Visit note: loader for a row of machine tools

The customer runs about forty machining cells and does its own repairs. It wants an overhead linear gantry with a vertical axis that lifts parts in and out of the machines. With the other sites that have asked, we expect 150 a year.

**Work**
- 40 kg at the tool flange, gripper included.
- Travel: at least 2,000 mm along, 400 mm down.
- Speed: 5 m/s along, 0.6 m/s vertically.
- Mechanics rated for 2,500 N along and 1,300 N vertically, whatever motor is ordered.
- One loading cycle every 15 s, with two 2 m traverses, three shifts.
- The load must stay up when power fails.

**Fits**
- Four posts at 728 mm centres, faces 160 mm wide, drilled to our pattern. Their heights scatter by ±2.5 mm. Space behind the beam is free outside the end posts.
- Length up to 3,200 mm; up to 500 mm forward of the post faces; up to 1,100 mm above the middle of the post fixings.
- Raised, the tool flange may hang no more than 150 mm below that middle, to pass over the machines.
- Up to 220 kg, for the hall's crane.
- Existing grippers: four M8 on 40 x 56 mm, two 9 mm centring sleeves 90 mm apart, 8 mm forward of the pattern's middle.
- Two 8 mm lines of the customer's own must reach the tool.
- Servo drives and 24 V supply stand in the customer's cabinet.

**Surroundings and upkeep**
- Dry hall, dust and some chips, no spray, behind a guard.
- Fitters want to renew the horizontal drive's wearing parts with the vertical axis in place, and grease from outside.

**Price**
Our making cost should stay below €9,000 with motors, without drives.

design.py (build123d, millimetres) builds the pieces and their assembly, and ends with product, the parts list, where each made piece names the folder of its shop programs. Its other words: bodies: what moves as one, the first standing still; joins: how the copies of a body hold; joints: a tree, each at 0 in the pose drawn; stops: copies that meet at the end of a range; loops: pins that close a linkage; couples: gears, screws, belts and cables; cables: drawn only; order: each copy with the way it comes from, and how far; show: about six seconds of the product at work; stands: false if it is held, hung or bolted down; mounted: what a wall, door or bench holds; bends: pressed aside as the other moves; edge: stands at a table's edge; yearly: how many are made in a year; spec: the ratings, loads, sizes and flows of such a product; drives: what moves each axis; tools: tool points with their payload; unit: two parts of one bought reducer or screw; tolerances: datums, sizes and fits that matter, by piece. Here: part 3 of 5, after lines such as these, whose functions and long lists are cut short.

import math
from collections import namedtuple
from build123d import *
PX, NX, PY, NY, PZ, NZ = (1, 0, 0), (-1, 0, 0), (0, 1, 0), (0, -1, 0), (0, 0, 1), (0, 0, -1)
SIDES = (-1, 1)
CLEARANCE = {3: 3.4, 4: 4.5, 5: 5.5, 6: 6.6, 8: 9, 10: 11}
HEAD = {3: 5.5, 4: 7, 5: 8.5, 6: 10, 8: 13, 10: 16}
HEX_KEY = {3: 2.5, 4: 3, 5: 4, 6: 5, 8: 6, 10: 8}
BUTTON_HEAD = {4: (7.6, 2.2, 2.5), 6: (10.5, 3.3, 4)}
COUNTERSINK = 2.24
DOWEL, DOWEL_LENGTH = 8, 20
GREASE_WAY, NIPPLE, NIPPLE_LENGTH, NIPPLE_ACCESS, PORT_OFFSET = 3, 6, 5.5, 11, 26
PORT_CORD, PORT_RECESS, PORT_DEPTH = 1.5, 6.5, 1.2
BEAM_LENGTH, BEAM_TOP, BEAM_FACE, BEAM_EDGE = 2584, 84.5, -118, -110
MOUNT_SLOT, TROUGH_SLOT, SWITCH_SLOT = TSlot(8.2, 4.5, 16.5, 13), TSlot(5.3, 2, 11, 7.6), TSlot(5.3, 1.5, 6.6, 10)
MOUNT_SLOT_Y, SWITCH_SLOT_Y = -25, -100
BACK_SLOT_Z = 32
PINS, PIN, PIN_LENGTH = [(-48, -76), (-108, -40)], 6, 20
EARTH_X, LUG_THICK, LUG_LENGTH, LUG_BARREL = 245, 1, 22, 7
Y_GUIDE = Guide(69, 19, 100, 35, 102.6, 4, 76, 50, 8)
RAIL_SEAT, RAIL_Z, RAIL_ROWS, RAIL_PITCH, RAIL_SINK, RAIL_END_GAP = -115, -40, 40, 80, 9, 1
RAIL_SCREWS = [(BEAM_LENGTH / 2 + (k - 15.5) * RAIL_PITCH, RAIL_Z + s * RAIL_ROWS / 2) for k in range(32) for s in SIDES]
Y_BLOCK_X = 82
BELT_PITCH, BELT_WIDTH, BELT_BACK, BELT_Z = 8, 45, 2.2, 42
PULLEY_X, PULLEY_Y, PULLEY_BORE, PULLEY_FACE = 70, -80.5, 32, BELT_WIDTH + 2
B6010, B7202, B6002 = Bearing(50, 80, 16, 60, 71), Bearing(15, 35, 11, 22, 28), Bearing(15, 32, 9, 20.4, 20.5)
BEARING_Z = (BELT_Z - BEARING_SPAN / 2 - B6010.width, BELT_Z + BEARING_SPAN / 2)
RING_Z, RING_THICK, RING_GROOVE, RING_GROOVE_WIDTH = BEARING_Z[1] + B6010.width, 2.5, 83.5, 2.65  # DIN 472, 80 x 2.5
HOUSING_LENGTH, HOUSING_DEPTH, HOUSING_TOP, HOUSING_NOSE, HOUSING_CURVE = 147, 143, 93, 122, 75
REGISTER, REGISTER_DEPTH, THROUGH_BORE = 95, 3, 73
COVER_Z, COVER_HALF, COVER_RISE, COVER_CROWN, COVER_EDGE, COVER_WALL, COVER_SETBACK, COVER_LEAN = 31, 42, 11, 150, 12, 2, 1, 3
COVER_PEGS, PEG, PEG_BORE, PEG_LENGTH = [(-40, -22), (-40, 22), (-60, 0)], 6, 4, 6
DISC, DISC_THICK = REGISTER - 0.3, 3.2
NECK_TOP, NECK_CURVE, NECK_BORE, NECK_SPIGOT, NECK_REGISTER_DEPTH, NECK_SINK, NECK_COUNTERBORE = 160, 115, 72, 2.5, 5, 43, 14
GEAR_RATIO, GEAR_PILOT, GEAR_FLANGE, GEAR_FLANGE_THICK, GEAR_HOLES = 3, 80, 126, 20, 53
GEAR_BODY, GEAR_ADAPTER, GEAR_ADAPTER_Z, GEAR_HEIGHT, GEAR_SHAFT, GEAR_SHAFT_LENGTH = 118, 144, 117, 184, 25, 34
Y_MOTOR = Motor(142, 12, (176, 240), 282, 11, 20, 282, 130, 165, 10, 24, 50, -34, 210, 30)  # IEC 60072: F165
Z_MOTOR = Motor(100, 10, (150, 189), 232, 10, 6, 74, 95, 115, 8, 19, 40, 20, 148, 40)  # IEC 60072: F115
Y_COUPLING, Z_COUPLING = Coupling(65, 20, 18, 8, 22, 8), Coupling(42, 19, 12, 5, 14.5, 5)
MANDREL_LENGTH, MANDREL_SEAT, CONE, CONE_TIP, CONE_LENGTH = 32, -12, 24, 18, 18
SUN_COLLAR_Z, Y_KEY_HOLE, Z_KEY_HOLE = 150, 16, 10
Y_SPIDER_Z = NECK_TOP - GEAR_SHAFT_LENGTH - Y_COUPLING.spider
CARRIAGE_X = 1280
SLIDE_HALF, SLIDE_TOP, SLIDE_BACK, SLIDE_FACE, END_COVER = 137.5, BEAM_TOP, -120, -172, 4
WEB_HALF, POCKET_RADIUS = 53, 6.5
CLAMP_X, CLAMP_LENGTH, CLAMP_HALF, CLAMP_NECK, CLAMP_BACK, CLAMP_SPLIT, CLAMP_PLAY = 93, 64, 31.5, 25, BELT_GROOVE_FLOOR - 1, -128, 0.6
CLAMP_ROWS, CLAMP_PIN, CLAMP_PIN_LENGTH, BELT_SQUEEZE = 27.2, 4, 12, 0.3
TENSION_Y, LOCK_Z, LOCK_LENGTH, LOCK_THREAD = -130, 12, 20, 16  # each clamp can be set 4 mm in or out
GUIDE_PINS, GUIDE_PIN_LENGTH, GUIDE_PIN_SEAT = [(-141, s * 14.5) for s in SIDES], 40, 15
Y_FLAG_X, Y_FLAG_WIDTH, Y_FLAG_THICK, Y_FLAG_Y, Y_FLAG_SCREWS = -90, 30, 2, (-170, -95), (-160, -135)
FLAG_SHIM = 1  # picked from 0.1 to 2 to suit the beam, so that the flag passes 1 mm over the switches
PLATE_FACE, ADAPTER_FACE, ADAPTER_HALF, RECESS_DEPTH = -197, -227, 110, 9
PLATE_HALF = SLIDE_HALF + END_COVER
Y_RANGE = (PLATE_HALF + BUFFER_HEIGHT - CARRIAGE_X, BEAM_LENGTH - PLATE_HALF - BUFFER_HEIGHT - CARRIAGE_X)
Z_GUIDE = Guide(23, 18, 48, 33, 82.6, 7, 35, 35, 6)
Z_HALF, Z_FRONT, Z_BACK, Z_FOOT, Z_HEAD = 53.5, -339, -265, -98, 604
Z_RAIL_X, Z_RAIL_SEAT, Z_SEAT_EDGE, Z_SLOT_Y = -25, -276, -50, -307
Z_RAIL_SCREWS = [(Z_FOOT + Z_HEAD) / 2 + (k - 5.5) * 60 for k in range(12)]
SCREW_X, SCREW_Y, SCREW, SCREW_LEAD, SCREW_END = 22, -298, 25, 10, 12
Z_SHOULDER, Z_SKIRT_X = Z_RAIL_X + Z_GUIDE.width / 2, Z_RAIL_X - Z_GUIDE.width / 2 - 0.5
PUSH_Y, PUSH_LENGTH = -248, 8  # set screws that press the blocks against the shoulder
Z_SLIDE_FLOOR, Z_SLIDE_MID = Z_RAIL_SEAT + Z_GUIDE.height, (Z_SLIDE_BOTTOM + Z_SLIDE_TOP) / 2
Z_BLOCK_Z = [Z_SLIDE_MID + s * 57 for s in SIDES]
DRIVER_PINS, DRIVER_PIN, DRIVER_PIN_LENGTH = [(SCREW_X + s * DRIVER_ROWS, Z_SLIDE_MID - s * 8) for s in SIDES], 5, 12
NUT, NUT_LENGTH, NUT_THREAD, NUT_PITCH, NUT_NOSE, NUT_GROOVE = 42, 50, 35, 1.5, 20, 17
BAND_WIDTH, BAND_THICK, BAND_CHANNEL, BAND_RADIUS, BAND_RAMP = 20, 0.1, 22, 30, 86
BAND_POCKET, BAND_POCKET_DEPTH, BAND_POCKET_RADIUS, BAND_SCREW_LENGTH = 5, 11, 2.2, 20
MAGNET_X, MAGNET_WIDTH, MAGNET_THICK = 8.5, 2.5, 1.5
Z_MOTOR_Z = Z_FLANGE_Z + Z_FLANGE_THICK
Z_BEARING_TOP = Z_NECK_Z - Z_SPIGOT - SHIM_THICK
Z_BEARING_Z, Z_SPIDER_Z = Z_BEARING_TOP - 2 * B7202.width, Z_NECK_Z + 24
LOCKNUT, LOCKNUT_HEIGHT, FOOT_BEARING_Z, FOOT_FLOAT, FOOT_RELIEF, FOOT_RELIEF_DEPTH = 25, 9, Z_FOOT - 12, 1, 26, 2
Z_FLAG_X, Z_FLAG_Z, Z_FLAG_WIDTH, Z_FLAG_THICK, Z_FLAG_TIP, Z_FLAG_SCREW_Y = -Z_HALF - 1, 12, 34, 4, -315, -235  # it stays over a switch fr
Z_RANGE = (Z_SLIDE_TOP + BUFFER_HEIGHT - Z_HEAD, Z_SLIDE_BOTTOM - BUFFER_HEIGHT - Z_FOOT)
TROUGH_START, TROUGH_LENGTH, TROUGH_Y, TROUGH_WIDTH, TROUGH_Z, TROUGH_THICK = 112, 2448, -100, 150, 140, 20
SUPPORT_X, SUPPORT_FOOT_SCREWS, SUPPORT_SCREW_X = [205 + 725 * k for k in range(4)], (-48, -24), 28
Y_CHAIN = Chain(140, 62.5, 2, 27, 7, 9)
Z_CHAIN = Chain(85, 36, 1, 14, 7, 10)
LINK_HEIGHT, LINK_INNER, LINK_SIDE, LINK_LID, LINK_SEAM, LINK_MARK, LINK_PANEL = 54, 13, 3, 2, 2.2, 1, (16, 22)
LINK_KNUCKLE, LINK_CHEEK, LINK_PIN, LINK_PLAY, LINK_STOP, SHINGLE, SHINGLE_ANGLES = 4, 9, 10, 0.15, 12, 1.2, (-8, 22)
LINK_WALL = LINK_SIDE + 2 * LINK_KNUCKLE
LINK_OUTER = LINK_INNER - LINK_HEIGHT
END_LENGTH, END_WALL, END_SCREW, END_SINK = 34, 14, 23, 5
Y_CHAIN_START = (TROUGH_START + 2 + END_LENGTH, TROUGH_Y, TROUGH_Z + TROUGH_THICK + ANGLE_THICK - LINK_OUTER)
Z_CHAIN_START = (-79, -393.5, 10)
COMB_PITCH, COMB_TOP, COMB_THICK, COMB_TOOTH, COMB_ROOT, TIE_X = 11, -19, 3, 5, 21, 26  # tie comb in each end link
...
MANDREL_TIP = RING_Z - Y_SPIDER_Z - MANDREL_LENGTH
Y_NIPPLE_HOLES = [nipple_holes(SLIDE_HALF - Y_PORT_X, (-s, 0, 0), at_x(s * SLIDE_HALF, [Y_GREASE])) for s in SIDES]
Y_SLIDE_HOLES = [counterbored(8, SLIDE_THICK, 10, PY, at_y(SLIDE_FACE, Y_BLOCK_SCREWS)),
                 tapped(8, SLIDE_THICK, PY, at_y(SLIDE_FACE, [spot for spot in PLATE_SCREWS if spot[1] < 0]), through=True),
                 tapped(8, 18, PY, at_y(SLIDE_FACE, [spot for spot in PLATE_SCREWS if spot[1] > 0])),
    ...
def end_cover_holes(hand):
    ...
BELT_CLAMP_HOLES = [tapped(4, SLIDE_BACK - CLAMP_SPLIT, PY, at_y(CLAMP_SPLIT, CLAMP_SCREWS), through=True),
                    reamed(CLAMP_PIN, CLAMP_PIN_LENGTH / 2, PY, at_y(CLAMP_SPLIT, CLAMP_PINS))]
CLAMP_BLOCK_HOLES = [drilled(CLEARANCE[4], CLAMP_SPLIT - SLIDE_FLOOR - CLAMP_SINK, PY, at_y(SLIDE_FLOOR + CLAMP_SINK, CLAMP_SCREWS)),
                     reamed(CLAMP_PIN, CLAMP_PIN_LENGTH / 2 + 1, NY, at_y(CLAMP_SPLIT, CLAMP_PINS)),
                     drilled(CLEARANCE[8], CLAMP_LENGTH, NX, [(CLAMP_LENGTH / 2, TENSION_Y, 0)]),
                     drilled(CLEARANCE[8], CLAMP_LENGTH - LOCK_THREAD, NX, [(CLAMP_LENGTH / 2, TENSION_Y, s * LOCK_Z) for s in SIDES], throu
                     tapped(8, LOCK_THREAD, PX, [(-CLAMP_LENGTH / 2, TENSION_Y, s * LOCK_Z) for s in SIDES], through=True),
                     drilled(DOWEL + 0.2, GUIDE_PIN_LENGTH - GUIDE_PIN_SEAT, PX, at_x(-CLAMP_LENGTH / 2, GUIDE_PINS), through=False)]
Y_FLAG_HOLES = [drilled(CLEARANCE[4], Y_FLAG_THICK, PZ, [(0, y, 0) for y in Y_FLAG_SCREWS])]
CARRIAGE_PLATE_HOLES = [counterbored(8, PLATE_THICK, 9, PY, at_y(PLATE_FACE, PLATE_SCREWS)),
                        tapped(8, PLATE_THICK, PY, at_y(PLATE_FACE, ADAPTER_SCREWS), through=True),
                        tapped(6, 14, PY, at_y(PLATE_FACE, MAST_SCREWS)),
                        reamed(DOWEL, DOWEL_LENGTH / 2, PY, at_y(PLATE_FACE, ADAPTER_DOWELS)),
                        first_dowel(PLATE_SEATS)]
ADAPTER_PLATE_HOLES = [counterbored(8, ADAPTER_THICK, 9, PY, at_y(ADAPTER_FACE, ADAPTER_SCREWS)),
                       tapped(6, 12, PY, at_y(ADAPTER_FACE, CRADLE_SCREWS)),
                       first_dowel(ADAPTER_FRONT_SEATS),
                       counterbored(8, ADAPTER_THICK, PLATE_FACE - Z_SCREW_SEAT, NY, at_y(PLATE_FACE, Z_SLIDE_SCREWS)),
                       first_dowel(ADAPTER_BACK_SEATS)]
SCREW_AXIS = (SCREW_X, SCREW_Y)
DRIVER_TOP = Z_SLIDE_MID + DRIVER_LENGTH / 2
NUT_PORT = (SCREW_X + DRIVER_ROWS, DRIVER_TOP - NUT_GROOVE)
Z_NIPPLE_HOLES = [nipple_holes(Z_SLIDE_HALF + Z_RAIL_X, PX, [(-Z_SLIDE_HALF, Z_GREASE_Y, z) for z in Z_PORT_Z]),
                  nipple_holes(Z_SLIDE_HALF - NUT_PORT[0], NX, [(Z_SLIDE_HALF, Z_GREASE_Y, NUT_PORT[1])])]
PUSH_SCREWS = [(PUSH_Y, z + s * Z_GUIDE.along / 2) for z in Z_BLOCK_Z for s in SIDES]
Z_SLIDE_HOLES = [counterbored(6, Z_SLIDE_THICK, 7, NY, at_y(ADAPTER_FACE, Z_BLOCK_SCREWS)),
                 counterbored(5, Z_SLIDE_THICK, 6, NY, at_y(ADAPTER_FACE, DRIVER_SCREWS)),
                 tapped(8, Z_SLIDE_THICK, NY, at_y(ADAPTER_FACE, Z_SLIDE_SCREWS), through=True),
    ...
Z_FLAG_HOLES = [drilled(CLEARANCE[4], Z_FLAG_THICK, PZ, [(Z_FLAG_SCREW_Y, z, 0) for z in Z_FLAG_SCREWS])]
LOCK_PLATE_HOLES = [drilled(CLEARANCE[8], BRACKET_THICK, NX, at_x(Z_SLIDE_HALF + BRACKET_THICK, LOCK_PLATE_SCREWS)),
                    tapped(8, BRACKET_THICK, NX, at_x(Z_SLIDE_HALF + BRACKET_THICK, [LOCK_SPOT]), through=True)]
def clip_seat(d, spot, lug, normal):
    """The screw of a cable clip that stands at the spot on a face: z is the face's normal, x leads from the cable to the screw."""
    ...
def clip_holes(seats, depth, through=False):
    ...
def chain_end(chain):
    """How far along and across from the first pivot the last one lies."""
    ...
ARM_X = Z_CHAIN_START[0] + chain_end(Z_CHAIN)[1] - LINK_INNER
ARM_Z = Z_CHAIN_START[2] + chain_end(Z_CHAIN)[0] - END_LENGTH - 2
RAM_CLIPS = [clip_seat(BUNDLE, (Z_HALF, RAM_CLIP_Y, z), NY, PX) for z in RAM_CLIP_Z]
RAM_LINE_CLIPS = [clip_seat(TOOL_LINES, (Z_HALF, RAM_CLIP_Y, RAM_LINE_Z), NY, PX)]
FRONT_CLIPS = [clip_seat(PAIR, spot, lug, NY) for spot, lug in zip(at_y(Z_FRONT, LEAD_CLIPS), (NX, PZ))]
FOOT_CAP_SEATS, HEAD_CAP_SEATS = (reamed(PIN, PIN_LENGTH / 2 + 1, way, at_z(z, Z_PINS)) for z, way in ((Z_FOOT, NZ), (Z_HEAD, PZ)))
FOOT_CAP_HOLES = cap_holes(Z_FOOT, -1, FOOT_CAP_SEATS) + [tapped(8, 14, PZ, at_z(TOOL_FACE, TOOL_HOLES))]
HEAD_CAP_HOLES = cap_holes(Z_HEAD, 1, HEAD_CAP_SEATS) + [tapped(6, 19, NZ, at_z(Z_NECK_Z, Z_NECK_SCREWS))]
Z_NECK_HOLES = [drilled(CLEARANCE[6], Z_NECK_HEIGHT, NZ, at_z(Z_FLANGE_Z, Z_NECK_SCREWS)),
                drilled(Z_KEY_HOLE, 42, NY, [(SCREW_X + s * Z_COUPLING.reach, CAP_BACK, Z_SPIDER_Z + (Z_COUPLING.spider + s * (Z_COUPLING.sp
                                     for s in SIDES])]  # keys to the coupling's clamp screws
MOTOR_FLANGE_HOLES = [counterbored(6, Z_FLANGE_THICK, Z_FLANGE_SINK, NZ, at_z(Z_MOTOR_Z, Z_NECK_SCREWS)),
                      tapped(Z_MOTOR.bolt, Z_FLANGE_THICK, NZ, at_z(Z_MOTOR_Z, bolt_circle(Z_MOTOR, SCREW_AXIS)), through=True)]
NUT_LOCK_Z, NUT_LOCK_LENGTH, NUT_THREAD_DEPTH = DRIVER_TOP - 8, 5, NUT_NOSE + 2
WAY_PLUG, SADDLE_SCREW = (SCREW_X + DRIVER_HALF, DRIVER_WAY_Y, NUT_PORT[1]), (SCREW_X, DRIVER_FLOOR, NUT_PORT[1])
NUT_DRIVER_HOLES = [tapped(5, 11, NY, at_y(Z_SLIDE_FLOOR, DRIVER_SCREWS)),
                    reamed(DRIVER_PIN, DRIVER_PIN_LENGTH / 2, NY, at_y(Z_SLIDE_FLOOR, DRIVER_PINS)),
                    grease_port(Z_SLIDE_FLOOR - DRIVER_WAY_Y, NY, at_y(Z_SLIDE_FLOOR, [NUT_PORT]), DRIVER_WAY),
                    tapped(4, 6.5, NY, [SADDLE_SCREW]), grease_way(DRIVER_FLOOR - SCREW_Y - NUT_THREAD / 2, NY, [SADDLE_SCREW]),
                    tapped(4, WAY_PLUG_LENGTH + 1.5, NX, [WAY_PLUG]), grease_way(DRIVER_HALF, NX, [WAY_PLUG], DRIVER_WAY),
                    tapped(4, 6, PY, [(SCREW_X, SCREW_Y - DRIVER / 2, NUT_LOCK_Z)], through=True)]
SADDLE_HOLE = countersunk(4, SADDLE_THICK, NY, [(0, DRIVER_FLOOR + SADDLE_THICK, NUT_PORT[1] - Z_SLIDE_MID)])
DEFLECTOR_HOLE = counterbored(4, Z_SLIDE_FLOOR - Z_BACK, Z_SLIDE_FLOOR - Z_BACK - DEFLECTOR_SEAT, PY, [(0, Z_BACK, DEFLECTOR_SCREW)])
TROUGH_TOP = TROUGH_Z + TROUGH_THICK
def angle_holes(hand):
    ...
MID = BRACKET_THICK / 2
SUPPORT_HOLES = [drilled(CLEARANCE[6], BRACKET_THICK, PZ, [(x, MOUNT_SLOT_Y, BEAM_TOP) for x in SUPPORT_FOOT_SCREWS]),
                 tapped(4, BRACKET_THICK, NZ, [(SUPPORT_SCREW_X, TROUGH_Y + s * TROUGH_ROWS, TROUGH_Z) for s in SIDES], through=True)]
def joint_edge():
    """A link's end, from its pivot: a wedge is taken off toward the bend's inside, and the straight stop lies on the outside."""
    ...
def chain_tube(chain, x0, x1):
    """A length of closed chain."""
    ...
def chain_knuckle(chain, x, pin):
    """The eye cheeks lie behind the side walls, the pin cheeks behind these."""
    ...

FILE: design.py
def lid_seam(chain):
    """The seam between two lids of one link, which runs on down its sides."""
    with BuildPart() as part:
        with BuildSketch(Plane.XZ):
            Polygon(*joint_edge(), *[(-u, z) for u, z in joint_edge()[::-1]], align=None)
        extrude(amount=chain.width / 2, both=True)
        block((-LINK_INNER, LINK_INNER), (LINK_MARK - chain.width / 2, chain.width / 2 - LINK_MARK), (LINK_OUTER + LINK_MARK, LINK_INNER - LINK_MARK), Mode.SUBTRACT)
    return part.part


def chain_shingle(chain):
    """Slides inside the next link, and keeps the chain closed where its bend opens."""
    radius, half = -LINK_OUTER - LINK_LID - 0.2, chain.width / 2 - LINK_SIDE - 0.2
    rays = [(2 * radius * math.sin(math.radians(a)), -2 * radius * math.cos(math.radians(a))) for a in SHINGLE_ANGLES]
    for inside, start, width in ((radius - SHINGLE, -half, 2 * half), (LINK_STOP, -half, SHINGLE), (LINK_STOP, half - SHINGLE, SHINGLE)):
        with BuildSketch(Plane((chain.pitch, start, 0), x_dir=PX, z_dir=NY)) as sector:
            Polygon((0, 0), *rays, align=None)
            Circle(radius, mode=Mode.INTERSECT)
            Circle(inside, mode=Mode.SUBTRACT)
        extrude(sector.sketch, width, dir=PY)
    block((chain.pitch - 6, chain.pitch - LINK_SEAM), (-half, half), (LINK_OUTER, SHINGLE - radius))


def chain_link(chain):
    """Eyes at x = 0, pins a pitch further; it bends toward +z only."""
    lid = chain.pitch / chain.lids
    middles = [(k + 0.5) * lid for k in range(chain.lids)]
    with BuildPart() as part:
        chain_tube(chain, 0, chain.pitch)
        chain_knuckle(chain, 0, False)
        chain_knuckle(chain, chain.pitch, True)
        chain_shingle(chain)
        for k in range(1, chain.lids):
            add(Pos(k * lid, 0, 0) * lid_seam(chain), mode=Mode.SUBTRACT)
        with BuildSketch():  # hinge slots of the lids
            with Locations(*[(x, 0) for x in middles]):
                with GridLocations(10, chain.width - 2 * LINK_WALL - 8, 2, 2):
                    Rectangle(4, 6)
        extrude(amount=LINK_HEIGHT, both=True, mode=Mode.SUBTRACT)
        with Locations(*[(x, s * chain.width / 2, -2) for x in middles for s in SIDES]):  # sunk panels
            Box(LINK_PANEL[0], LINK_MARK, LINK_PANEL[1], mode=Mode.SUBTRACT)
    return part.part


def chain_end_screws(chain, way):
    return [(way * END_SCREW, s * (chain.width - END_WALL) / 2) for s in SIDES]


def chain_anchor(chain, way, sunk):
    """End link with its pivot at x = 0: way -1 has pins, way 1 has eyes. The screw heads are sunk from the inner (1) or outer (-1) side.
    The cables are tied to the teeth of a comb in its open mouth."""
    inside = chain.width / 2 - END_WALL
    with BuildPart() as part:
        chain_tube(chain, *sorted((0, way * END_LENGTH)))
        for s in SIDES:
            block((way * (END_SCREW - 8), way * END_LENGTH), (s * chain.width / 2, s * (chain.width / 2 - END_WALL)), (LINK_OUTER, LINK_INNER))
        chain_knuckle(chain, 0, way < 0)
        with BuildSketch(Plane.XY.offset(COMB_TOP)):
            patch((way * (END_SCREW - 8), way * COMB_ROOT), (-inside, inside))
            with GridLocations(0, COMB_PITCH, 1, 2 * int(inside / COMB_PITCH - 0.5) + 1):
                patch((way * COMB_ROOT, way * (END_LENGTH - 3)), (-COMB_TOOTH / 2, COMB_TOOTH / 2))
                patch((way * (END_LENGTH - 3), way * (END_LENGTH - 1)), (-COMB_TOOTH / 2 - 1.5, COMB_TOOTH / 2 + 1.5))
        extrude(amount=-COMB_THICK)
        drill([counterbored(5, LINK_HEIGHT, END_SINK, (0, 0, -sunk), at_z(LINK_INNER if sunk > 0 else LINK_OUTER, chain_end_screws(chain, way)))])
        for s in SIDES:
            block((way * 17, way * (END_LENGTH - 4)), (s * chain.width / 2, s * (chain.width / 2 - 2)), (LINK_OUTER + 8, LINK_INNER - 8), Mode.SUBTRACT)
    return part.part


def lane_spots(lane):
    """The cables' middles, across from the tooth's middle and in height."""
    return [((k - (lane.count - 1) / 2) * lane.d, COMB_TOP + lane.d / 2) for k in range(lane.count)]


def cable_tie(lane):
    """Drawn tight round a tooth of the comb and the cables on it"""
    (side, height), low, half = lane_spots(lane)[-1], COMB_TOP - COMB_THICK, COMB_TOOTH / 2
    with BuildSketch(Plane.YZ) as held:
        with Locations((0, height)):
            RectangleRounded(lane.count * lane.d, lane.d, lane.d / 2 - 0.1)
        Polygon((-half, low), (half, low), (side + lane.d / 2, height), (-side - lane.d / 2, height), align=None)
        patch((-half, half), (low, COMB_TOP))
    with BuildPart() as part:
        extrude(offset(held.sketch, TIE_THICK) - held.sketch, TIE_WIDTH / 2, both=True)
        block((-3, 3), (-half, half), (low - 4.5, low - TIE_THICK / 2))  # its head
    return part.part


def cable_clip(d):
    """A rubber-lined steel band that its screw draws shut round the cables"""
    centre = (-d / 2 - CLIP_LUG, d / 2 + CLIP_THICK)
    with BuildPart() as part:
        with BuildSketch(Plane.XZ):
            patch((centre[0], 6), (0, CLIP_THICK))
            with Locations(centre):
                Circle(d / 2 + CLIP_THICK - 0.1)
                Circle(d / 2, mode=Mode.SUBTRACT)
        extrude(amount=CLIP_WIDTH / 2, both=True)
        drill([drilled(CLEARANCE[5], CLIP_THICK, PZ, [(0, 0, 0)])])
    return part.part


SHELF_X = Y_CHAIN_START[0] + chain_end(Y_CHAIN)[0] - CARRIAGE_X
SHELF_Z = Y_CHAIN_START[2] + chain_end(Y_CHAIN)[1] - LINK_INNER
MAST = Fold(Plane.YZ, [(PLATE_FACE - MID, 0), (PLATE_FACE - MID, SHELF_Z - MID), (TROUGH_Y + Y_CHAIN.width / 2 + 8, SHELF_Z - MID)], BRACKET_THICK, BRACKET_THICK, (-MAST_HALF, MAST_HALF))
MAST_CLIPS = [clip_seat(BUNDLE, (MAST_CLIP_X, MAST_FACE, z), PX, NY) for z in MAST_CLIP_Z]
MAST_LINE_CLIPS = [clip_seat(TOOL_LINES, (MAST_LINE_X, MAST_FACE, z), PX, NY) for z in MAST_LINE_Z]
MAST_HOLES = [drilled(CLEARANCE[6], BRACKET_THICK, NY, at_y(PLATE_FACE, MAST_SCREWS)),
              tapped(5, BRACKET_THICK, NZ, [(SHELF_X - x, TROUGH_Y + y, SHELF_Z) for x, y in chain_end_screws(Y_CHAIN, 1)], through=True),
              clip_holes(MAST_CLIPS + MAST_LINE_CLIPS, BRACKET_THICK, through=True)]


def make_chain_mast():
    with BuildPart() as part:
        folded(MAST)
        for z in MAST_LINE_Z:  # ears for the tool's lines
            block((MAST_LINE_X - MAST_EAR, 0), (MAST_FACE, PLATE_FACE), (z - MAST_EAR, z + MAST_EAR))
        with BuildSketch(Plane.XY.offset(SHELF_Z)):
            for edge, out in ((SHELF_X - END_LENGTH - 6, -2 * MAST_HALF), (SHELF_X - SHELF_RELIEF, 2 * MAST_HALF)):
                patch((edge, out), (PLATE_FACE + 20, 0), 6)
        extrude(amount=-BRACKET_THICK, mode=Mode.SUBTRACT)
        drill(MAST_HOLES)
    return part.part


CRADLE_X, CRADLE_Z = Z_CHAIN_START[0] + LINK_INNER, Z_CHAIN_START[2] - END_LENGTH - 2
CRADLE = Fold(Plane.XY, [(-ADAPTER_HALF, ADAPTER_FACE - MID), (CRADLE_X + MID, ADAPTER_FACE - MID), (CRADLE_X + MID, ARM_TIP)], BRACKET_THICK, BRACKET_THICK, (CRADLE_Z, CRADLE_Z + ARM_HEIGHT))
ARM = Fold(Plane.XY, [(3, Z_FRONT - MID), (ARM_X - MID, Z_FRONT - MID), (ARM_X - MID, ARM_TIP)], BRACKET_THICK, BRACKET_THICK, (ARM_Z, ARM_Z + ARM_HEIGHT))


def z_chain_screws(x, bottom):
    return [(x, Z_CHAIN_START[1] + y, bottom + 2 + END_LENGTH - END_SCREW) for _, y in chain_end_screws(Z_CHAIN, 1)]


CRADLE_CLIPS = [clip_seat(BUNDLE, (CRADLE_X, *CRADLE_CLIP), NY, NX)]
CRADLE_LINE_CLIPS = [clip_seat(TOOL_LINES, (CRADLE_X, *CRADLE_LINE), NY, NX)]
CRADLE_HOLES = [drilled(CLEARANCE[6], BRACKET_THICK, NY, at_y(ADAPTER_FACE, CRADLE_SCREWS)), tapped(5, BRACKET_THICK, PX, z_chain_screws(CRADLE_X, CRADLE_Z), through=True),
                clip_holes(CRADLE_CLIPS + CRADLE_LINE_CLIPS, BRACKET_THICK, through=True)]
ARM_HOLES = [drilled(CLEARANCE[6], BRACKET_THICK, NY, [(x, Z_FRONT, ARM_Z + ARM_HEIGHT / 2) for x in ARM_SCREWS]), tapped(5, BRACKET_THICK, NX, z_chain_screws(ARM_X, ARM_Z), through=True)]


def make_carriage_chain_bracket():
    with BuildPart() as part:
        folded(CRADLE)
        drill(CRADLE_HOLES)
    return part.part


def make_profile_chain_bracket():
    with BuildPart() as part:
        folded(ARM)
        drill(ARM_HOLES)
    return part.part


# ---------------------------------------------------------------- mounting kits

JAW_SCREWS = [(a * JAW_SCREW_X, b * JAW_SCREW_Z) for a in SIDES for b in SIDES]
BACK_PLATE_HOLES = [tapped(8, BACK_PLATE_THICK, PY, at_y(0, JAW_SCREWS), through=True)]


def frame_slots():
    """For the frame's M10 bolts, with room to level the beam."""
    with BuildSketch() as slots:
        with Locations(*FRAME_BOLTS):
            SlotCenterToCenter(LEVEL_TRAVEL, CLEARANCE[10], rotation=90)
    return slots.sketch


def make_mounting_plate():
    with BuildPart() as part:
        with BuildSketch(Plane.XZ):
            RectangleRounded(2 * BACK_PLATE_HALF, 2 * BACK_PLATE_EAR, 4)
            for s in SIDES:
                patch((-JAW_LENGTH / 2, JAW_LENGTH / 2), (s * BACK_PLATE_TOP, s * 2 * BACK_PLATE_EAR), 6.5, Mode.SUBTRACT)
        extrude(amount=-BACK_PLATE_THICK)
        extrude(Plane.XZ * frame_slots(), BACK_PLATE_THICK, dir=PY, mode=Mode.SUBTRACT)
        drill(BACK_PLATE_HOLES)
    return part.part


JAW_HOLES = [counterbored(8, JAW_DEPTH, JAW_SINK, PY, [(s * JAW_SCREW_X, -JAW_DEPTH, JAW_SCREW_Z) for s in SIDES])]


def make_profile_clamp():
    """It stands on its heel, and its nose in the beam's slot draws the beam onto the mounting plate."""
    length = (-JAW_LENGTH / 2, JAW_LENGTH / 2)
    with BuildPart() as part:
        block(length, (-JAW_DEPTH, 0), (BEAM_TOP, BACK_PLATE_TOP))
        block(length, (JAW_LIP - JAW_NOSE_WIDTH, JAW_LIP), (BEAM_TOP - JAW_NOSE, BEAM_TOP))
        block(length, (-JAW_RELIEF, 0), (BEAM_TOP, BACK_PLATE_TOP - JAW_HEEL), Mode.SUBTRACT)
        drill(JAW_HOLES)
    return part.part


LEVEL_HOLES = [tapped(10, 26, PZ, [(0, 0, -LEVEL_HEIGHT / 2)], through=True), drilled(CLEARANCE[10], LEVEL_HEIGHT - 26, NZ, [(0, 0, LEVEL_HEIGHT / 2)], through=False)]


def make_levelling_block():
    """Bolts to the frame through its slots; its screw lifts the lower profile clamp and the mounting plate."""
    with BuildPart() as part:
        with BuildSketch(Plane.XZ):
            RectangleRounded(LEVEL_LENGTH, LEVEL_HEIGHT, 4)
            with GridLocations(2 * LEVEL_SLOT_X, 0, 2, 1):
                SlotOverall(LEVEL_SLOT, LEVEL_SLOT_WIDTH, mode=Mode.SUBTRACT)
        extrude(amount=LEVEL_DEPTH / 2, both=True)
        drill(LEVEL_HOLES)
    return part.part


# ---------------------------------------------------------------- switches, distributor and plugs

PERCH_Y = TROUGH_Y - TROUGH_WIDTH / 2
PERCH_SCREW_Z = TROUGH_Z + TROUGH_THICK / 2
PERCH = Fold(Plane.YZ, [(PERCH_Y - PERCH_THICK / 2, TROUGH_Z + 1), (PERCH_Y - PERCH_THICK / 2, PERCH_TOP - PERCH_THICK / 2), (PERCH_Y + PERCH_DEPTH, PERCH_TOP - PERCH_THICK / 2),
                        (PERCH_Y + PERCH_DEPTH, PERCH_TOP + PERCH_LIP)], PERCH_THICK, PERCH_THICK, (-PERCH_HALF, PERCH_HALF))
PERCH_HOLES = [drilled(CLEARANCE[5], PERCH_THICK, NY, [(x, PERCH_Y, PERCH_SCREW_Z) for x in PERCH_SCREWS]),
               tapped(3, PERCH_THICK, NZ, [(s * BOX_SCREW_X, BOX_Y, PERCH_TOP) for s in SIDES], through=True)]


def make_distributor_bracket():
    with BuildPart() as part:
        folded(PERCH)
        drill(PERCH_HOLES)
    return part.part


def plug_nose(size, play=0):
    """The threaded ring and the keyed insert below it; with play, the room for them in a socket."""
    ring_end, insert = PLUG_NOSE + 10 * play, size - 2.5 + 2 * play
    with BuildPart() as part:
        rod(size, (0, 0, 0), NZ, ring_end)
        spigot(insert, -ring_end, -ring_end - PLUG_INSERT)
        block((play - 0.6, 0.6 - play), (insert / 2 - 1, size), (-ring_end - PLUG_INSERT, -ring_end), Mode.SUBTRACT)
    return part.part


TRUNK_INSERT = TRUNK_PLUG[2] - 2.5

def make_distributor():
    """A potted box with six M8 sockets to IEC 61076-2-104 and their lamps. Its M12 has the pins, in a keyed, threaded nose, so that the live end of the cabinet's cable is the socket."""
    shoulder, floor, trunk = TRUNK_TOP - PLUG_NOSE - 1, TRUNK_TOP - PLUG_INSERT - 0.5, (TRUNK_X, 0)
    with BuildPart() as part:
        with BuildSketch():
            RectangleRounded(BOX_LENGTH, BOX_WIDTH, 3)
        extrude(amount=BOX_HEIGHT)
        chamfer(part.edges().group_by(Axis.Z)[-1], 1)
        for x, y in SOCKETS:
            rod(SOCKET, (x, y, BOX_HEIGHT), PZ, SOCKET_TOP - BOX_HEIGHT)
            add(Pos(x, y, SOCKET_TOP) * plug_nose(SWITCH_PLUG[2], 0.05), mode=Mode.SUBTRACT)
        for point in at_z(BOX_HEIGHT, LAMPS):
            rod(LAMP, point, PZ, 0.6)
        rod(TRUNK, (*trunk, BOX_HEIGHT), PZ, shoulder - BOX_HEIGHT)
        spigot(TRUNK_PLUG[2], shoulder, TRUNK_TOP, trunk)
        bore(TRUNK_INSERT + 0.1, TRUNK_TOP, floor, trunk)
        block((TRUNK_X + TRUNK_INSERT / 2 - 0.9, TRUNK_X + TRUNK_INSERT / 2 + 0.5), (-0.55, 0.55), (floor, TRUNK_TOP))
        for u, v in TRUNK_PINS:
            rod(0.8, (TRUNK_X + u, v, floor), PZ, PLUG_INSERT - 0.5)
        drill([drilled(CLEARANCE[3], BOX_HEIGHT, PZ, [(s * BOX_SCREW_X, 0, 0) for s in SIDES])])
    return part.part


def make_trunk_plug():
    """Angled socket with a coupling nut."""
    d, _, size = TRUNK_PLUG
    with BuildPart() as part:
        plug_body(TRUNK_PLUG, angled=True)
        turned([(size, 0), (d, 0), (d, -PLUG_NOSE), (size, -PLUG_NOSE)])
        spigot(TRUNK_INSERT, 0, -PLUG_INSERT)
        block((TRUNK_INSERT / 2 - 1, size / 2), (-0.65, 0.65), (-PLUG_INSERT, 0), Mode.SUBTRACT)
        drill([drilled(0.9, PLUG_INSERT, PZ, at_z(-PLUG_INSERT, TRUNK_PINS))])
    return part.part


def plug_outlet(plug):
    """Where the cable leaves an angled plug."""
    d, length, _ = plug
    return Vector(0, 0, length - d / 2 + 1.5) + Vector(PLUG_OUTLET).normalized() * d


def plug_body(plug, angled):
    d, length, _ = plug
    turned([(0, 0), (d, 0), (d, length * 0.45), (d - 2, length * 0.45), (d - 2, length), (0, length)])
    if angled:
        rod(d - 4, plug_outlet(plug), -Vector(PLUG_OUTLET), d)


def cable_plug(plug, angled=False):
    """Its nose points toward -z."""
    with BuildPart() as part:
        add(plug_nose(plug[2]))
        plug_body(plug, angled)
    return part.part


def make_socket_cap():
    with BuildPart() as part:
        rod(SWITCH_PLUG[2], (0, 0, 0), NZ, PLUG_NOSE)
        rod(SOCKET, (0, 0, 0), PZ, 3)
    return part.part


def make_earth_lug():
    """Its teeth cut through the anodising; the barrel points toward -x."""
    with BuildPart() as part:
        rod(12, (0, 0, 0), PZ, LUG_THICK)
        block((-LUG_LENGTH, 0), (-3, 3), (0, LUG_THICK))
        rod(LUG_BARREL, (-LUG_LENGTH, 0, LUG_BARREL / 2 + 0.3), PX, 11)
        rod(6.4, (0, 0, 0), PZ, LUG_THICK, Mode.SUBTRACT)
    return part.part


def make_switch():
    """Inductive switch that drops into the slot from above, with its sensing face at z = 0. Its screw spreads its slit end against the slot's mouth; drawn spread."""
    with BuildPart() as part:
        block((-SWITCH_LENGTH / 2, SWITCH_LENGTH / 2), (-SWITCH_WIDTH / 2, SWITCH_WIDTH / 2), (-SWITCH_HEIGHT, 0))
        block((-15, -5), (-SWITCH_SLOT.mouth / 2, SWITCH_SLOT.mouth / 2), (-3, 0))
        block((-15, -5), (-0.4, 0.4), (-3, 0), Mode.SUBTRACT)
        rod(2.5, (-10, 0, 0), NZ, 1.5, Mode.SUBTRACT)
    return part.part


def make_slot_cover():
    """Clips into the slot between the Z switches, and keeps the upper one's lead away from the flag"""
    half, lip = SWITCH_SLOT.mouth / 2, SWITCH_SLOT.lip
    leg = [(half, 0), (half, -lip), (half + 0.4, -lip - 0.1), (half - 0.2, -4.5), (half - 0.7, -4.5), (half - 0.7, -0.8)]
    with BuildPart() as part:
        with BuildSketch(Plane.YZ):
            Polygon(*leg, *[(-y, z) for y, z in leg[::-1]], align=None)
        extrude(amount=(Z_SWITCH_Z[1] - Z_SWITCH_Z[0] - SWITCH_LENGTH) / 2 - 2, both=True)
    return part.part


INLET_HALF, INLET_DEPTH, INLET_LUG = 60, 44, 70


def make_inlet():
    """Surface housing of a modular connector: glands above, the cabinet's plug goes in from below."""
    with BuildPart() as part:
        with BuildSketch(Plane.XY.offset(-45)):
            patch((-INLET_HALF, INLET_HALF), (0, INLET_DEPTH), 4)
        extrude(amount=55)
        block((-INLET_LUG - 9, INLET_LUG + 9), (0, BRACKET_THICK), (-10, 10))
        block((5 - INLET_HALF, INLET_HALF - 5), (5, INLET_DEPTH - 5), (-45, -25), Mode.SUBTRACT)
        for x, d in zip(INLET_GLANDS, (24, 16, 16, 22, 16)):
            rod(d, (x, INLET_DEPTH / 2, 10), PZ, 12)
            rod(6, (x, INLET_DEPTH / 2, -25), NZ, 12)
        rod(12, (INLET_HALF, INLET_DEPTH / 2, EARTH_GLAND_Z), PX, 10)
        drill([drilled(CLEARANCE[6], BRACKET_THICK, PY, [(s * INLET_LUG, 0, 0) for s in SIDES])])
    return part.part


# ---------------------------------------------------------------- fasteners

def hex_socket(key, top, depth):
    with BuildSketch(Plane.XY.offset(top)) as socket:
        RegularPolygon(key / 2, 6, major_radius=False)
    extrude(socket.sketch, -depth, mode=Mode.SUBTRACT)


def cap_screw(size, length):
    with BuildPart() as part:
        turned([(0, -length), (size - 1, -length), (size, 0.5 - length), (size, 0), (HEAD[size], 0), (HEAD[size], 0.9 * size), (HEAD[size] * 0.9, size), (0, size)])
        hex_socket(HEX_KEY[size], size, size * 0.55)
    return part.part


def button_screw(size, length):
    head, height, key = BUTTON_HEAD[size]
    with BuildPart() as part:
        turned([(0, -length), (size - 1, -length), (size, 0.5 - length), (size, 0), (head, 0), (head, height * 0.15), (head * 0.8, height * 0.6), (head * 0.48, height), (0, height)])
        hex_socket(key, height, height * 0.6)
    return part.part


def countersunk_screw(size, length):
    with BuildPart() as part:
        turned([(0, -length), (size - 0.8, -length), (size, 0.4 - length), (size, (1 - COUNTERSINK) * size / 2), (COUNTERSINK * size, 0), (0, 0)])
        hex_socket(BUTTON_HEAD[size][2], 0, 1.8)
    return part.part


def set_screw(size, length, key):
    with BuildPart() as part:
        turned([(0, -length), (size - 1, -length), (size, 0.5 - length), (size, 0), (0, 0)])
        hex_socket(key, 0, size / 2)
    return part.part


def make_levelling_screw():
    with BuildPart() as part:
        with BuildSketch():
            RegularPolygon(8, 6, major_radius=False)
        extrude(amount=LEVEL_SCREW_HEAD)
        spigot(10, 0, -LEVEL_SCREW)
    return part.part


def make_thin_nut():
    with BuildPart() as part:
        with BuildSketch():
            RegularPolygon(8, 6, major_radius=False)
            Circle(5, mode=Mode.SUBTRACT)
        extrude(amount=5)
    return part.part


def dowel(d, length):
    with BuildPart() as part:
        turned([(0, 0), (0.8 * d, 0), (d, 0.1 * d), (d, length - 0.1 * d), (0.8 * d, length), (0, length)])
    return part.part


def slot_nut_depth(slot):
    return slot.depth - (3 if slot.depth > 10 else 0.6)


def slot_nut(slot, size):
    """Lies along x under a slot's mouth at z = 0."""
    with BuildPart() as part:
        if slot.mouth > size + 2:
            block((-slot.width * 0.6, slot.width * 0.6), (0.2 - slot.mouth / 2, slot.mouth / 2 - 0.2), (-slot.lip, -0.8))
        block((-slot.width * 0.6, slot.width * 0.6), (0.6 - slot.width / 2, slot.width / 2 - 0.6), (-slot_nut_depth(slot), -slot.lip))
        rod(size, (0, 0, 0), NZ, slot.depth, Mode.SUBTRACT)
    return part.part


# ---------------------------------------------------------------- where everything sits

BEAM = Pos(0, 0, BEAM_HEIGHT)
CARRIAGE = BEAM * Pos(CARRIAGE_X, 0, 0)
FLIP = Rot(0, 180, 0)
ENDS = [BEAM, BEAM * Pos(BEAM_LENGTH, 0, 0)]
HANDS = list(zip(ENDS, SIDES))
SHAFTS = [end * Pos(hand * PULLEY_X, PULLEY_Y, 0) for end, hand in HANDS]
GEARBOX = SHAFTS[0] * Pos(0, 0, NECK_TOP)
SPINDLE = CARRIAGE * Pos(*SCREW_AXIS, 0)
MOTORS = {"Y": (Y_MOTOR, GEARBOX * Pos(0, 0, GEAR_HEIGHT), "frame", "Y rotor"), "Z": (Z_MOTOR, SPINDLE * Pos(0, 0, Z_MOTOR_Z) * Rot(0, 0, -90), "ram", "screw")}
CLAMPS = [CARRIAGE * Pos(0, 0, BELT_Z) * turn * Pos(CLAMP_X, 0, 0) for turn in (FLIP, Location())]
DISCS = [place * Pos(0, 0, HOUSING_TOP - REGISTER_DEPTH) for place in (SHAFTS[0] * FLIP, SHAFTS[1] * FLIP, SHAFTS[1])]
COVERS = [ENDS[0] * Pos(0, 0, COVER_Z), ENDS[1] * Pos(0, 0, COVER_Z) * FLIP]
KITS = [BEAM * Pos(x, 0, 0) for x in KIT_X]
SUPPORTS = [BEAM * Pos(x, 0, 0) for x in SUPPORT_X]
WALLS = [BEAM * Pos(TROUGH_START, TROUGH_Y + s * TROUGH_WIDTH / 2, TROUGH_TOP) for s in SIDES]
END_COVERS = [CARRIAGE * Plane.YZ.offset(x).location for x in (-PLATE_HALF, SLIDE_HALF)]
Y_FLAG = CARRIAGE * Pos(Y_FLAG_X, 0, SLIDE_TOP + FLAG_SHIM)
Z_FLAG = CARRIAGE * Plane.YZ.offset(Z_FLAG_X - Z_FLAG_THICK).location
Y_BLOCKS = [CARRIAGE * Plane((s * Y_BLOCK_X, RAIL_SEAT, RAIL_Z), x_dir=(0, 0, s), z_dir=(s, 0, 0)).location for s in SIDES]
Z_BLOCKS = [CARRIAGE * Pos(Z_RAIL_X, Z_RAIL_SEAT, z) * turn for z, turn in zip(Z_BLOCK_Z, (FLIP, Location()))]
BAND = CARRIAGE * Pos(SCREW_X, 0, Z_SLIDE_MID)
DEFLECTORS = [BAND * FLIP, BAND]
PERCH_AT = BEAM * Pos(PERCH_X, 0, 0)
BOX = PERCH_AT * Pos(0, BOX_Y, PERCH_TOP)
INLET = BEAM * Pos(INLET_X, 0, BACK_SLOT_Z)
SOCKET_MOUTHS = [BOX * Pos(x, y, SOCKET_TOP) for x, y in SOCKETS]
SWITCH_PLUGS = SOCKET_MOUTHS[:4]
EARTH = BEAM * Plane((EARTH_X, 0, 0), x_dir=PX, z_dir=PY).location
Y_HUB, Z_HUBS = SHAFTS[0] * Pos(0, 0, Y_SPIDER_Z + Y_COUPLING.spider), [SPINDLE * Pos(0, 0, Z_SPIDER_Z) * FLIP, SPINDLE * Pos(0, 0, Z_SPIDER_Z + Z_COUPLING.spider)]
TRUNK_AT = BOX * Pos(TRUNK_X, 0, TRUNK_TOP)


def facing(point, way):
    return Plane(point, z_dir=way).location


def heads(frame, hole, far=False):
    """Seats of the screws in a row of holes; far: they go in from the other end."""
    way = Vector(hole.along)
    return [frame * facing(Vector(point) + way * (hole.depth if far else hole.sink_depth), way if far else -way) for point in hole.points]


def pins(frame, hole, length):
    return [frame * facing(Vector(point) - Vector(hole.along) * length / 2, hole.along) for point in hole.points]


def nuts(seats, thick):
    """Slot nuts under screws that pass through so much sheet; their length lies along the beam."""
    return [Plane((seat * Pos(0, 0, -thick)).position, x_dir=PX, z_dir=Plane(seat).z_dir).location for seat in seats]


def chain_pivots(chain, start):
    """Each link's place, and last that of the moving end."""
    places = [start]
    for k in range(chain.first + chain.bend - 1 + chain.last):
        places.append(places[-1] * Pos(chain.pitch, 0, 0) * Rot(0, -link_angle(chain, k + 1), 0))
    return places


def link_angle(chain, k, rolled=0):
    """The bend at pivot k when the loop has rolled on by so many links, whole or half. Half way, one more joint is bent, and those between tighten to keep the loop's height."""
    at, angle = k - chain.first - math.floor(rolled), 180 / chain.bend
    if rolled % 1 == 0:
        return angle * (0 <= at < chain.bend)
    for _ in range(20):
        angle = 2 * math.degrees(math.asin(math.sin(math.radians(chain.bend * angle / 2)) * chain.pitch / chain_end(chain)[1]))
    return (180 - (chain.bend - 1) * angle) / 2 if at in (0, chain.bend) else angle * (0 < at < chain.bend)


Run = namedtuple("Run", "chain places fixed moving hinges")


def chain_run(chain, start, fixed, moving, travel):
    """The links that the loop never rolls over stay with the fixed end."""
    places = chain_pivots(chain, start)
    return Run(chain, places, fixed, moving, range(chain.first + math.floor(travel[0] / 2 / chain.pitch), len(places) - 1))


RUNS = {"Y": chain_run(Y_CHAIN, BEAM * Pos(*Y_CHAIN_START), "frame", "carriage", Y_RANGE),
        "Z": chain_run(Z_CHAIN, CARRIAGE * Plane(Z_CHAIN_START, x_dir=PZ, z_dir=PX).location, "carriage", "ram", Z_RANGE)}


def link_body(axis, k):
    run = RUNS[axis]
    return run.fixed if k < run.hinges.start else f"{axis} link {k + 1}"


def tooth(axis, lane):
    return (lane.y_tooth if axis == "Y" else lane.z_tooth) * COMB_PITCH


def anchor_screws(axis, way, sunk):
    run = RUNS[axis]
    z = (LINK_INNER if sunk > 0 else LINK_OUTER) - sunk * END_SINK
    return [run.places[0 if way < 0 else -1] * facing((x, y, z), (0, 0, sunk)) for x, y in chain_end_screws(run.chain, way)]


def on(body, *places):
    return [(body, place) for place in places]


SUPPORT_SEATS = [seat for place in SUPPORTS for seat in heads(place, SUPPORT_HOLES[0], far=True)]
PERCH_SEATS = heads(PERCH_AT, PERCH_HOLES[0], far=True)
INLET_SEATS = [INLET * facing((s * INLET_LUG, BRACKET_THICK, 0), PY) for s in SIDES]
BUNDLE_CLIPS = on("carriage", *[CARRIAGE * seat.location for seat in MAST_CLIPS + CRADLE_CLIPS]) + on("ram", *[CARRIAGE * seat.location for seat in RAM_CLIPS])
PAIR_CLIPS = on("ram", *[CARRIAGE * seat.location for seat in FRONT_CLIPS])
LINE_CLIPS = on("carriage", *[CARRIAGE * seat.location for seat in MAST_LINE_CLIPS + CRADLE_LINE_CLIPS]) + on("ram", *[CARRIAGE * seat.location for seat in RAM_LINE_CLIPS])
PULLEYS = list(zip(("drive pulley", "idler pulley"), SHAFTS))
PLACES = {
    "Beam": on("frame", BEAM),
    "Y rail": on("frame", BEAM),
    "Y rail screw": on("frame", *[BEAM * facing((x, RAIL_SEAT - Y_GUIDE.rail_height + RAIL_SINK, z), NY) for x, z in RAIL_SCREWS]),
    "Y rail strip": on("frame", BEAM * Pos(0, RAIL_SEAT - Y_GUIDE.rail_height, RAIL_Z)),
    "Y ball block": on("carriage", *Y_BLOCKS),
    "Port O-ring": on("carriage", *[place * facing((0, guide.height - PORT_DEPTH / 2, PORT_OFFSET), PY) for guide, blocks in ((Y_GUIDE, Y_BLOCKS), (Z_GUIDE, Z_BLOCKS)) for place in blocks],
                      CARRIAGE * facing(*at_y(Z_SLIDE_FLOOR - PORT_DEPTH / 2, [NUT_PORT]), PY)),
    "Grease nipple": on("carriage", *[seat for thread, _ in Y_NIPPLE_HOLES + Z_NIPPLE_HOLES for seat in heads(CARRIAGE, thread)]),
    "Housing pin": on("frame", *[place for hole in BEAM_HOLES[3:5] for place in pins(BEAM, hole, PIN_LENGTH)]),
    "Drive housing": on("frame", ENDS[0]),
    "Idler housing": on("frame", ENDS[1]),
    "Housing screw": on("frame", *[seat for end, hand in HANDS for seat in heads(end, housing_holes(hand)[0])]),
    "Pulley": [(body, shaft * Pos(0, 0, BELT_Z)) for body, shaft in PULLEYS],
    "Pulley cheek": [(body, shaft * Pos(0, 0, BELT_Z) * turn * Pos(0, 0, PULLEY_FACE / 2)) for body, shaft in PULLEYS for turn in (FLIP, Location())],
    "Pulley bearing inner ring": [(body, shaft * Pos(0, 0, z)) for body, shaft in PULLEYS for z in BEARING_Z],
    "Pulley bearing outer ring": on("frame", *[shaft * Pos(0, 0, z) for shaft in SHAFTS for z in BEARING_Z]),
    "Retaining ring": on("frame", *[shaft * Pos(0, 0, RING_Z) for shaft in SHAFTS]),
    "Sealing disc": on("frame", *DISCS),
    "Disc O-ring": on("frame", *[place * Pos(0, 0, DISC_THICK / 2) for place in DISCS]),
    "Toothed belt": on("frame", BEAM * Pos(BEAM_LENGTH / 2, PULLEY_Y, BELT_Z)),
    "Belt cover": on("frame", *COVERS),
    "Peg grommet": on("frame", *[place * facing((x, -HOUSING_DEPTH, z), NY) for place in COVERS for x, z in COVER_PEGS]),
    "Buffer": on("frame", *[seat for end, hand in HANDS for seat in heads(end, housing_holes(hand)[4])])
    + on("ram", *heads(CARRIAGE, FOOT_CAP_HOLES[1]), *heads(CARRIAGE, HEAD_CAP_HOLES[1])),
    "Y expanding hub": on("drive pulley", SHAFTS[0] * Pos(0, 0, Y_SPIDER_Z)),
    "Y coupling spider": on("drive pulley", SHAFTS[0] * Pos(0, 0, Y_SPIDER_Z)),
    "Y hub cone": on("drive pulley", SHAFTS[0] * Pos(0, 0, Y_SPIDER_Z + MANDREL_TIP)),
    "Y cone screw": on("drive pulley", SHAFTS[0] * Pos(0, 0, Y_SPIDER_Z + MANDREL_SEAT)),
    "Y clamp hub": on("drive pulley", Y_HUB),
    "Y hub screw": on("drive pulley", *heads(Y_HUB, clamp_holes(Y_COUPLING)[1])) + on("Y rotor", *heads(GEARBOX, clamp_holes(Y_COUPLING, SUN_COLLAR_Z)[1])),
    "Y coupling housing": on("frame", BEAM),
    "Y coupling housing screw": on("frame", *heads(BEAM, Y_NECK_HOLES[0])),
    "Gearbox case": on("frame", GEARBOX),
    "Gearbox planet carrier": on("drive pulley", GEARBOX),
    "Gearbox sun": on("Y rotor", GEARBOX),
    "Gearbox screw": on("frame", *[GEARBOX * Pos(x, y, GEAR_FLANGE_THICK) for x, y in corners(GEAR_HOLES)]),
    "Gearbox motor adapter": on("frame", GEARBOX),
    "Gearbox adapter screw": on("frame", *heads(GEARBOX, GEARBOX_ADAPTER_HOLES[1])),
    "Y key plug": on("frame", *heads(BEAM, Y_NECK_HOLES[2]), *heads(GEARBOX, GEARBOX_ADAPTER_HOLES[2])),
    "Y slide": on("carriage", CARRIAGE),
    "Y block screw": on("carriage", *heads(CARRIAGE, Y_SLIDE_HOLES[0])),
    "Belt clamp": on("carriage", *CLAMPS),
    "Clamp block": on("carriage", *CLAMPS),
    "Clamp screw": on("carriage", *[seat for place in CLAMPS for seat in heads(place, CLAMP_BLOCK_HOLES[0])]),
    "Clamp pin": on("carriage", *[pin for place in CLAMPS for pin in pins(place, BELT_CLAMP_HOLES[1], CLAMP_PIN_LENGTH)]),
    "Guide pin": on("carriage", *[place * facing((WEB_HALF - GUIDE_PIN_SEAT - CLAMP_X, y, z), PX) for place in CLAMPS for y, z in GUIDE_PINS]),
    "Tension screw": on("carriage", *[seat for place in CLAMPS for seat in heads(place, CLAMP_BLOCK_HOLES[2])]),
    "Clamp lock screw": on("carriage", *[place * facing((WEB_HALF + LOCK_LENGTH - CLAMP_X, TENSION_Y, s * LOCK_Z), PX) for place in CLAMPS for s in SIDES]),
    "Left end cover": on("carriage", END_COVERS[0]),
    "Right end cover": on("carriage", END_COVERS[1]),
    "End cover screw": on("carriage", *[seat for place, hand in zip(END_COVERS, SIDES) for seat in heads(place, end_cover_holes(hand)[0])]),
    "Y switch flag": on("carriage", Y_FLAG),
    "Flag shim": on("carriage", *[Y_FLAG * Pos(0, y, -FLAG_SHIM) for y in Y_FLAG_SCREWS]),
    "Y flag screw": on("carriage", *heads(Y_FLAG, Y_FLAG_HOLES[0], far=True)),
    "Dowel": on("carriage", *[place for hole in (Y_SLIDE_HOLES[3], CARRIAGE_PLATE_HOLES[3], Z_SLIDE_HOLES[3]) for place in pins(CARRIAGE, hole, DOWEL_LENGTH)]),
    "Carriage plate": on("carriage", CARRIAGE),
    "Carriage plate screw": on("carriage", *heads(CARRIAGE, CARRIAGE_PLATE_HOLES[0])),
    "Chain mast": on("carriage", CARRIAGE),
    "Bundle clip": BUNDLE_CLIPS,
    "Lead clip": PAIR_CLIPS,
    "Line clip": LINE_CLIPS,
    "Clip screw": [(body, place * Pos(0, 0, CLIP_THICK)) for body, place in BUNDLE_CLIPS + PAIR_CLIPS + LINE_CLIPS],
    "Bracket screw": on("carriage", *heads(CARRIAGE, MAST_HOLES[0], far=True), *heads(CARRIAGE, CRADLE_HOLES[0], far=True)) + on("ram", *heads(CARRIAGE, ARM_HOLES[0], far=True)),
    "Adapter plate": on("carriage", CARRIAGE),
    "Adapter plate screw": on("carriage", *heads(CARRIAGE, ADAPTER_PLATE_HOLES[0])),
    "Z slide": on("carriage", CARRIAGE),
    "Z slide screw": on("carriage", *heads(CARRIAGE, ADAPTER_PLATE_HOLES[3])),
    "Z ball block": on("carriage", *Z_BLOCKS),
    "Block push screw": on("carriage", *[CARRIAGE * facing(point, NX) for point in at_x(Z_SHOULDER - Z_GUIDE.width - PUSH_LENGTH, PUSH_SCREWS)]),
    "Z block screw": on("carriage", *heads(CARRIAGE, Z_SLIDE_HOLES[0])),
    "Nut driver": on("carriage", CARRIAGE),
    "Driver screw": on("carriage", *heads(CARRIAGE, Z_SLIDE_HOLES[1])),
    "Driver pin": on("carriage", *pins(CARRIAGE, NUT_DRIVER_HOLES[1], DRIVER_PIN_LENGTH)),
    "Grease way plug": on("carriage", CARRIAGE * facing(WAY_PLUG, PX)),
    "Band saddle": on("carriage", BAND),
    "Saddle screw": on("carriage", *heads(BAND, SADDLE_HOLE)),
    "Band deflector": on("carriage", *DEFLECTORS),
    "Deflector screw": on("carriage", *[seat for place in DEFLECTORS for seat in heads(place, DEFLECTOR_HOLE)]),
    "Ball nut": on("carriage", SPINDLE * Pos(0, 0, DRIVER_TOP)),
    "Nut lock screw": on("carriage", SPINDLE * facing((0, -NUT_THREAD / 2 - NUT_LOCK_LENGTH, NUT_LOCK_Z), NY)),
    "Z switch flag": on("carriage", Z_FLAG),
    "Z flag screw": on("carriage", *heads(Z_FLAG, Z_FLAG_HOLES[0])),
    "Lock plate": on("carriage", CARRIAGE),
    "Lock plate screw": on("carriage", *heads(CARRIAGE, LOCK_PLATE_HOLES[0])),
    "Z profile": on("ram", CARRIAGE),
    "Z rail": on("ram", CARRIAGE),
    "Z rail screw": on("ram", *[CARRIAGE * facing((Z_RAIL_X, Z_RAIL_SEAT + Z_GUIDE.rail_height - RAIL_SINK, z), PY) for z in Z_RAIL_SCREWS]),
    "Foot cap": on("ram", CARRIAGE),
    "Head cap": on("ram", CARRIAGE),
    "Cap screw": on("ram", *heads(CARRIAGE, FOOT_CAP_HOLES[0]), *heads(CARRIAGE, HEAD_CAP_HOLES[0])),
    "Cap pin": on("ram", *pins(CARRIAGE, FOOT_CAP_SEATS, PIN_LENGTH), *pins(CARRIAGE, HEAD_CAP_SEATS, PIN_LENGTH)),
    "Magnet strip": on("ram", *[CARRIAGE * Pos(SCREW_X + s * MAGNET_X, 0, 0) for s in SIDES]),
    "Slot band": on("ram", BAND),
    "Band screw": on("ram", *[CARRIAGE * facing((SCREW_X, Z_BACK + BAND_THICK + BAND_SCREW_LENGTH, holes[3].points[0][2]), PY) for holes in (FOOT_CAP_HOLES, HEAD_CAP_HOLES)]),
    "Ball screw": on("screw", SPINDLE),

    "Foot bearing inner ring": on("screw", SPINDLE * Pos(0, 0, FOOT_BEARING_Z)),
    "Foot bearing outer ring": on("ram", SPINDLE * Pos(0, 0, FOOT_BEARING_Z)),
    "Thrust bearing inner ring": on("screw", *[SPINDLE * Pos(0, 0, Z_BEARING_Z + k * B7202.width) for k in range(2)]),
    "Thrust bearing outer ring": on("ram", *[SPINDLE * Pos(0, 0, Z_BEARING_Z + k * B7202.width) for k in range(2)]),
    "Locknut": on("screw", SPINDLE * Pos(0, 0, Z_BEARING_TOP)),
    "Bearing shim": on("ram", SPINDLE * Pos(0, 0, Z_BEARING_TOP)),
    "Z coupling housing": on("ram", CARRIAGE),
    "Z key plug": on("ram", *heads(CARRIAGE, Z_NECK_HOLES[1])),
    "Z screw hub": on("screw", Z_HUBS[0]),
    "Z coupling spider": on("screw", SPINDLE * Pos(0, 0, Z_SPIDER_Z)),
    "Z motor hub": on("screw", Z_HUBS[1]),
    "Z hub screw": on("screw", *[seat for hub in Z_HUBS for seat in heads(hub, clamp_holes(Z_COUPLING)[1])]),
    "Motor flange": on("ram", CARRIAGE),
    "Motor flange screw": on("ram", *heads(CARRIAGE, MOTOR_FLANGE_HOLES[0])),
    "Carriage chain bracket": on("carriage", CARRIAGE),
    "Profile chain bracket": on("ram", CARRIAGE),
    "Trough support": on("frame", *SUPPORTS),
    "Slot nut M6": on("frame", *nuts(SUPPORT_SEATS + INLET_SEATS, BRACKET_THICK)),
    "Slot screw": on("frame", *SUPPORT_SEATS, *INLET_SEATS),
    "Trough base": on("frame", BEAM * Pos(TROUGH_START, TROUGH_Y, TROUGH_Z)),
    "Front trough wall": on("frame", WALLS[0]),
    "Rear trough wall": on("frame", WALLS[1]),
    "Trough screw": on("frame", *[seat for place, hand in zip(WALLS, SIDES) for seat in heads(place, angle_holes(hand)[0])]),
    "Chain anchor screw": on("frame", *anchor_screws("Y", -1, 1)),
    "Chain end screw": on("carriage", *anchor_screws("Y", 1, -1), *anchor_screws("Z", -1, -1)) + on("ram", *anchor_screws("Z", 1, -1)),
    "Mounting plate": on("frame", *KITS),
    "Profile clamp": on("frame", *[kit * turn for turn in (Location(), FLIP) for kit in KITS]),
    "Profile clamp screw": on("frame", *[seat for turn in (Location(), FLIP) for kit in KITS for seat in heads(kit * turn, JAW_HOLES[0])]),
    "Levelling block": on("frame", *[kit * Pos(0, LEVEL_Y, LEVEL_Z) for kit in KITS]),
    "Levelling screw": on("frame", *[kit * facing((0, LEVEL_Y, -BACK_PLATE_TOP - LEVEL_SCREW), NZ) for kit in KITS]),
    "Levelling nut": on("frame", *[kit * facing((0, LEVEL_Y, LEVEL_Z - LEVEL_HEIGHT / 2), NZ) for kit in KITS]),
    "End switch": on("frame", *[BEAM * Pos(x, SWITCH_SLOT_Y, BEAM_TOP) for x in Y_SWITCH_X])
    + on("ram", *[CARRIAGE * Plane((-Z_HALF, Z_SLOT_Y, z), x_dir=PZ, z_dir=NX).location for z in Z_SWITCH_Z]),
    "Slot cover": on("ram", CARRIAGE * Plane((-Z_HALF, Z_SLOT_Y, sum(Z_SWITCH_Z) / 2), x_dir=PZ, z_dir=NX).location),
    "Distributor bracket": on("frame", PERCH_AT),
    "Slot nut M5": on("frame", *nuts(PERCH_SEATS, PERCH_THICK)),
    "Distributor bracket screw": on("frame", *PERCH_SEATS),
    "Distributor": on("frame", BOX),
    "Distributor screw": on("frame", *[BOX * Pos(s * BOX_SCREW_X, 0, BOX_HEIGHT) for s in SIDES]),
    "Switch plug": on("frame", *SWITCH_PLUGS),
    "Socket cap": on("frame", *SOCKET_MOUTHS[len(SWITCH_PLUGS):]),
    "Trunk plug": on("frame", TRUNK_AT),
    "Cable inlet": on("frame", INLET),
    "Earth lug": on("frame", EARTH),
    "Earth screw": on("frame", EARTH * Pos(0, 0, LUG_THICK)),
    "Power plug": [(case, place * Pos(*receptacles(motor)[0]) * FLIP) for motor, place, case, _ in MOTORS.values()],
    "Encoder plug": [(case, place * Pos(*receptacles(motor)[1]) * FLIP) for motor, place, case, _ in MOTORS.values()],
}
for axis, (motor, place, case, rotor) in MOTORS.items():
    PLACES |= {f"{axis} motor {name}": on(case, place) for name in ("housing", "cover", "stator", "brake", "encoder")}
    PLACES[f"{axis} motor rotor"] = on(rotor, place)
    PLACES[f"{axis} motor bearing"] = on(case, *[place * Pos(0, 0, z) for z in (motor_inside(motor).front[0], motor_inside(motor).rear[0])])
    PLACES[f"{axis} motor cover screw"] = on(case, *[place * Pos(x, y, z - cover_screw_holes(motor).depth) for x, y, z in cover_screw_holes(motor).points])
    PLACES[f"{axis} motor screw"] = on(case, *[place * Pos(x, y, motor.flange) for x, y in bolt_circle(motor)])
for axis, run in RUNS.items():
    PLACES[f"{axis} chain fixed end"] = on(run.fixed, run.places[0])
    PLACES[f"{axis} chain link"] = [(link_body(axis, k), place) for k, place in enumerate(run.places[:-1])]
    PLACES[f"{axis} chain moving end"] = on(run.moving, run.places[-1])
for name, lane in LANES.items():
    PLACES[f"{name} cable tie"] = [(body, end * Pos(way * TIE_X, tooth(axis, lane), 0)) for axis, run in RUNS.items()
                                   for body, end, way in ((run.fixed, run.places[0], -1), (run.moving, run.places[-1], 1))]


def placed(name, piece):
    return [place * piece for _, place in PLACES[name]]


if __name__ == "__main__":
    assembly = Compound(children=[
        *placed("Beam", make_beam()),  # Beam
        *placed("Y rail", make_y_rail()),  # Y rail
        *placed("Y rail screw", cap_screw(6, 20)),  # Y rail screw
        *placed("Y rail strip", make_rail_strip()),  # Y rail strip
        *placed("Y ball block", guide_block(Y_GUIDE)),  # Y ball block
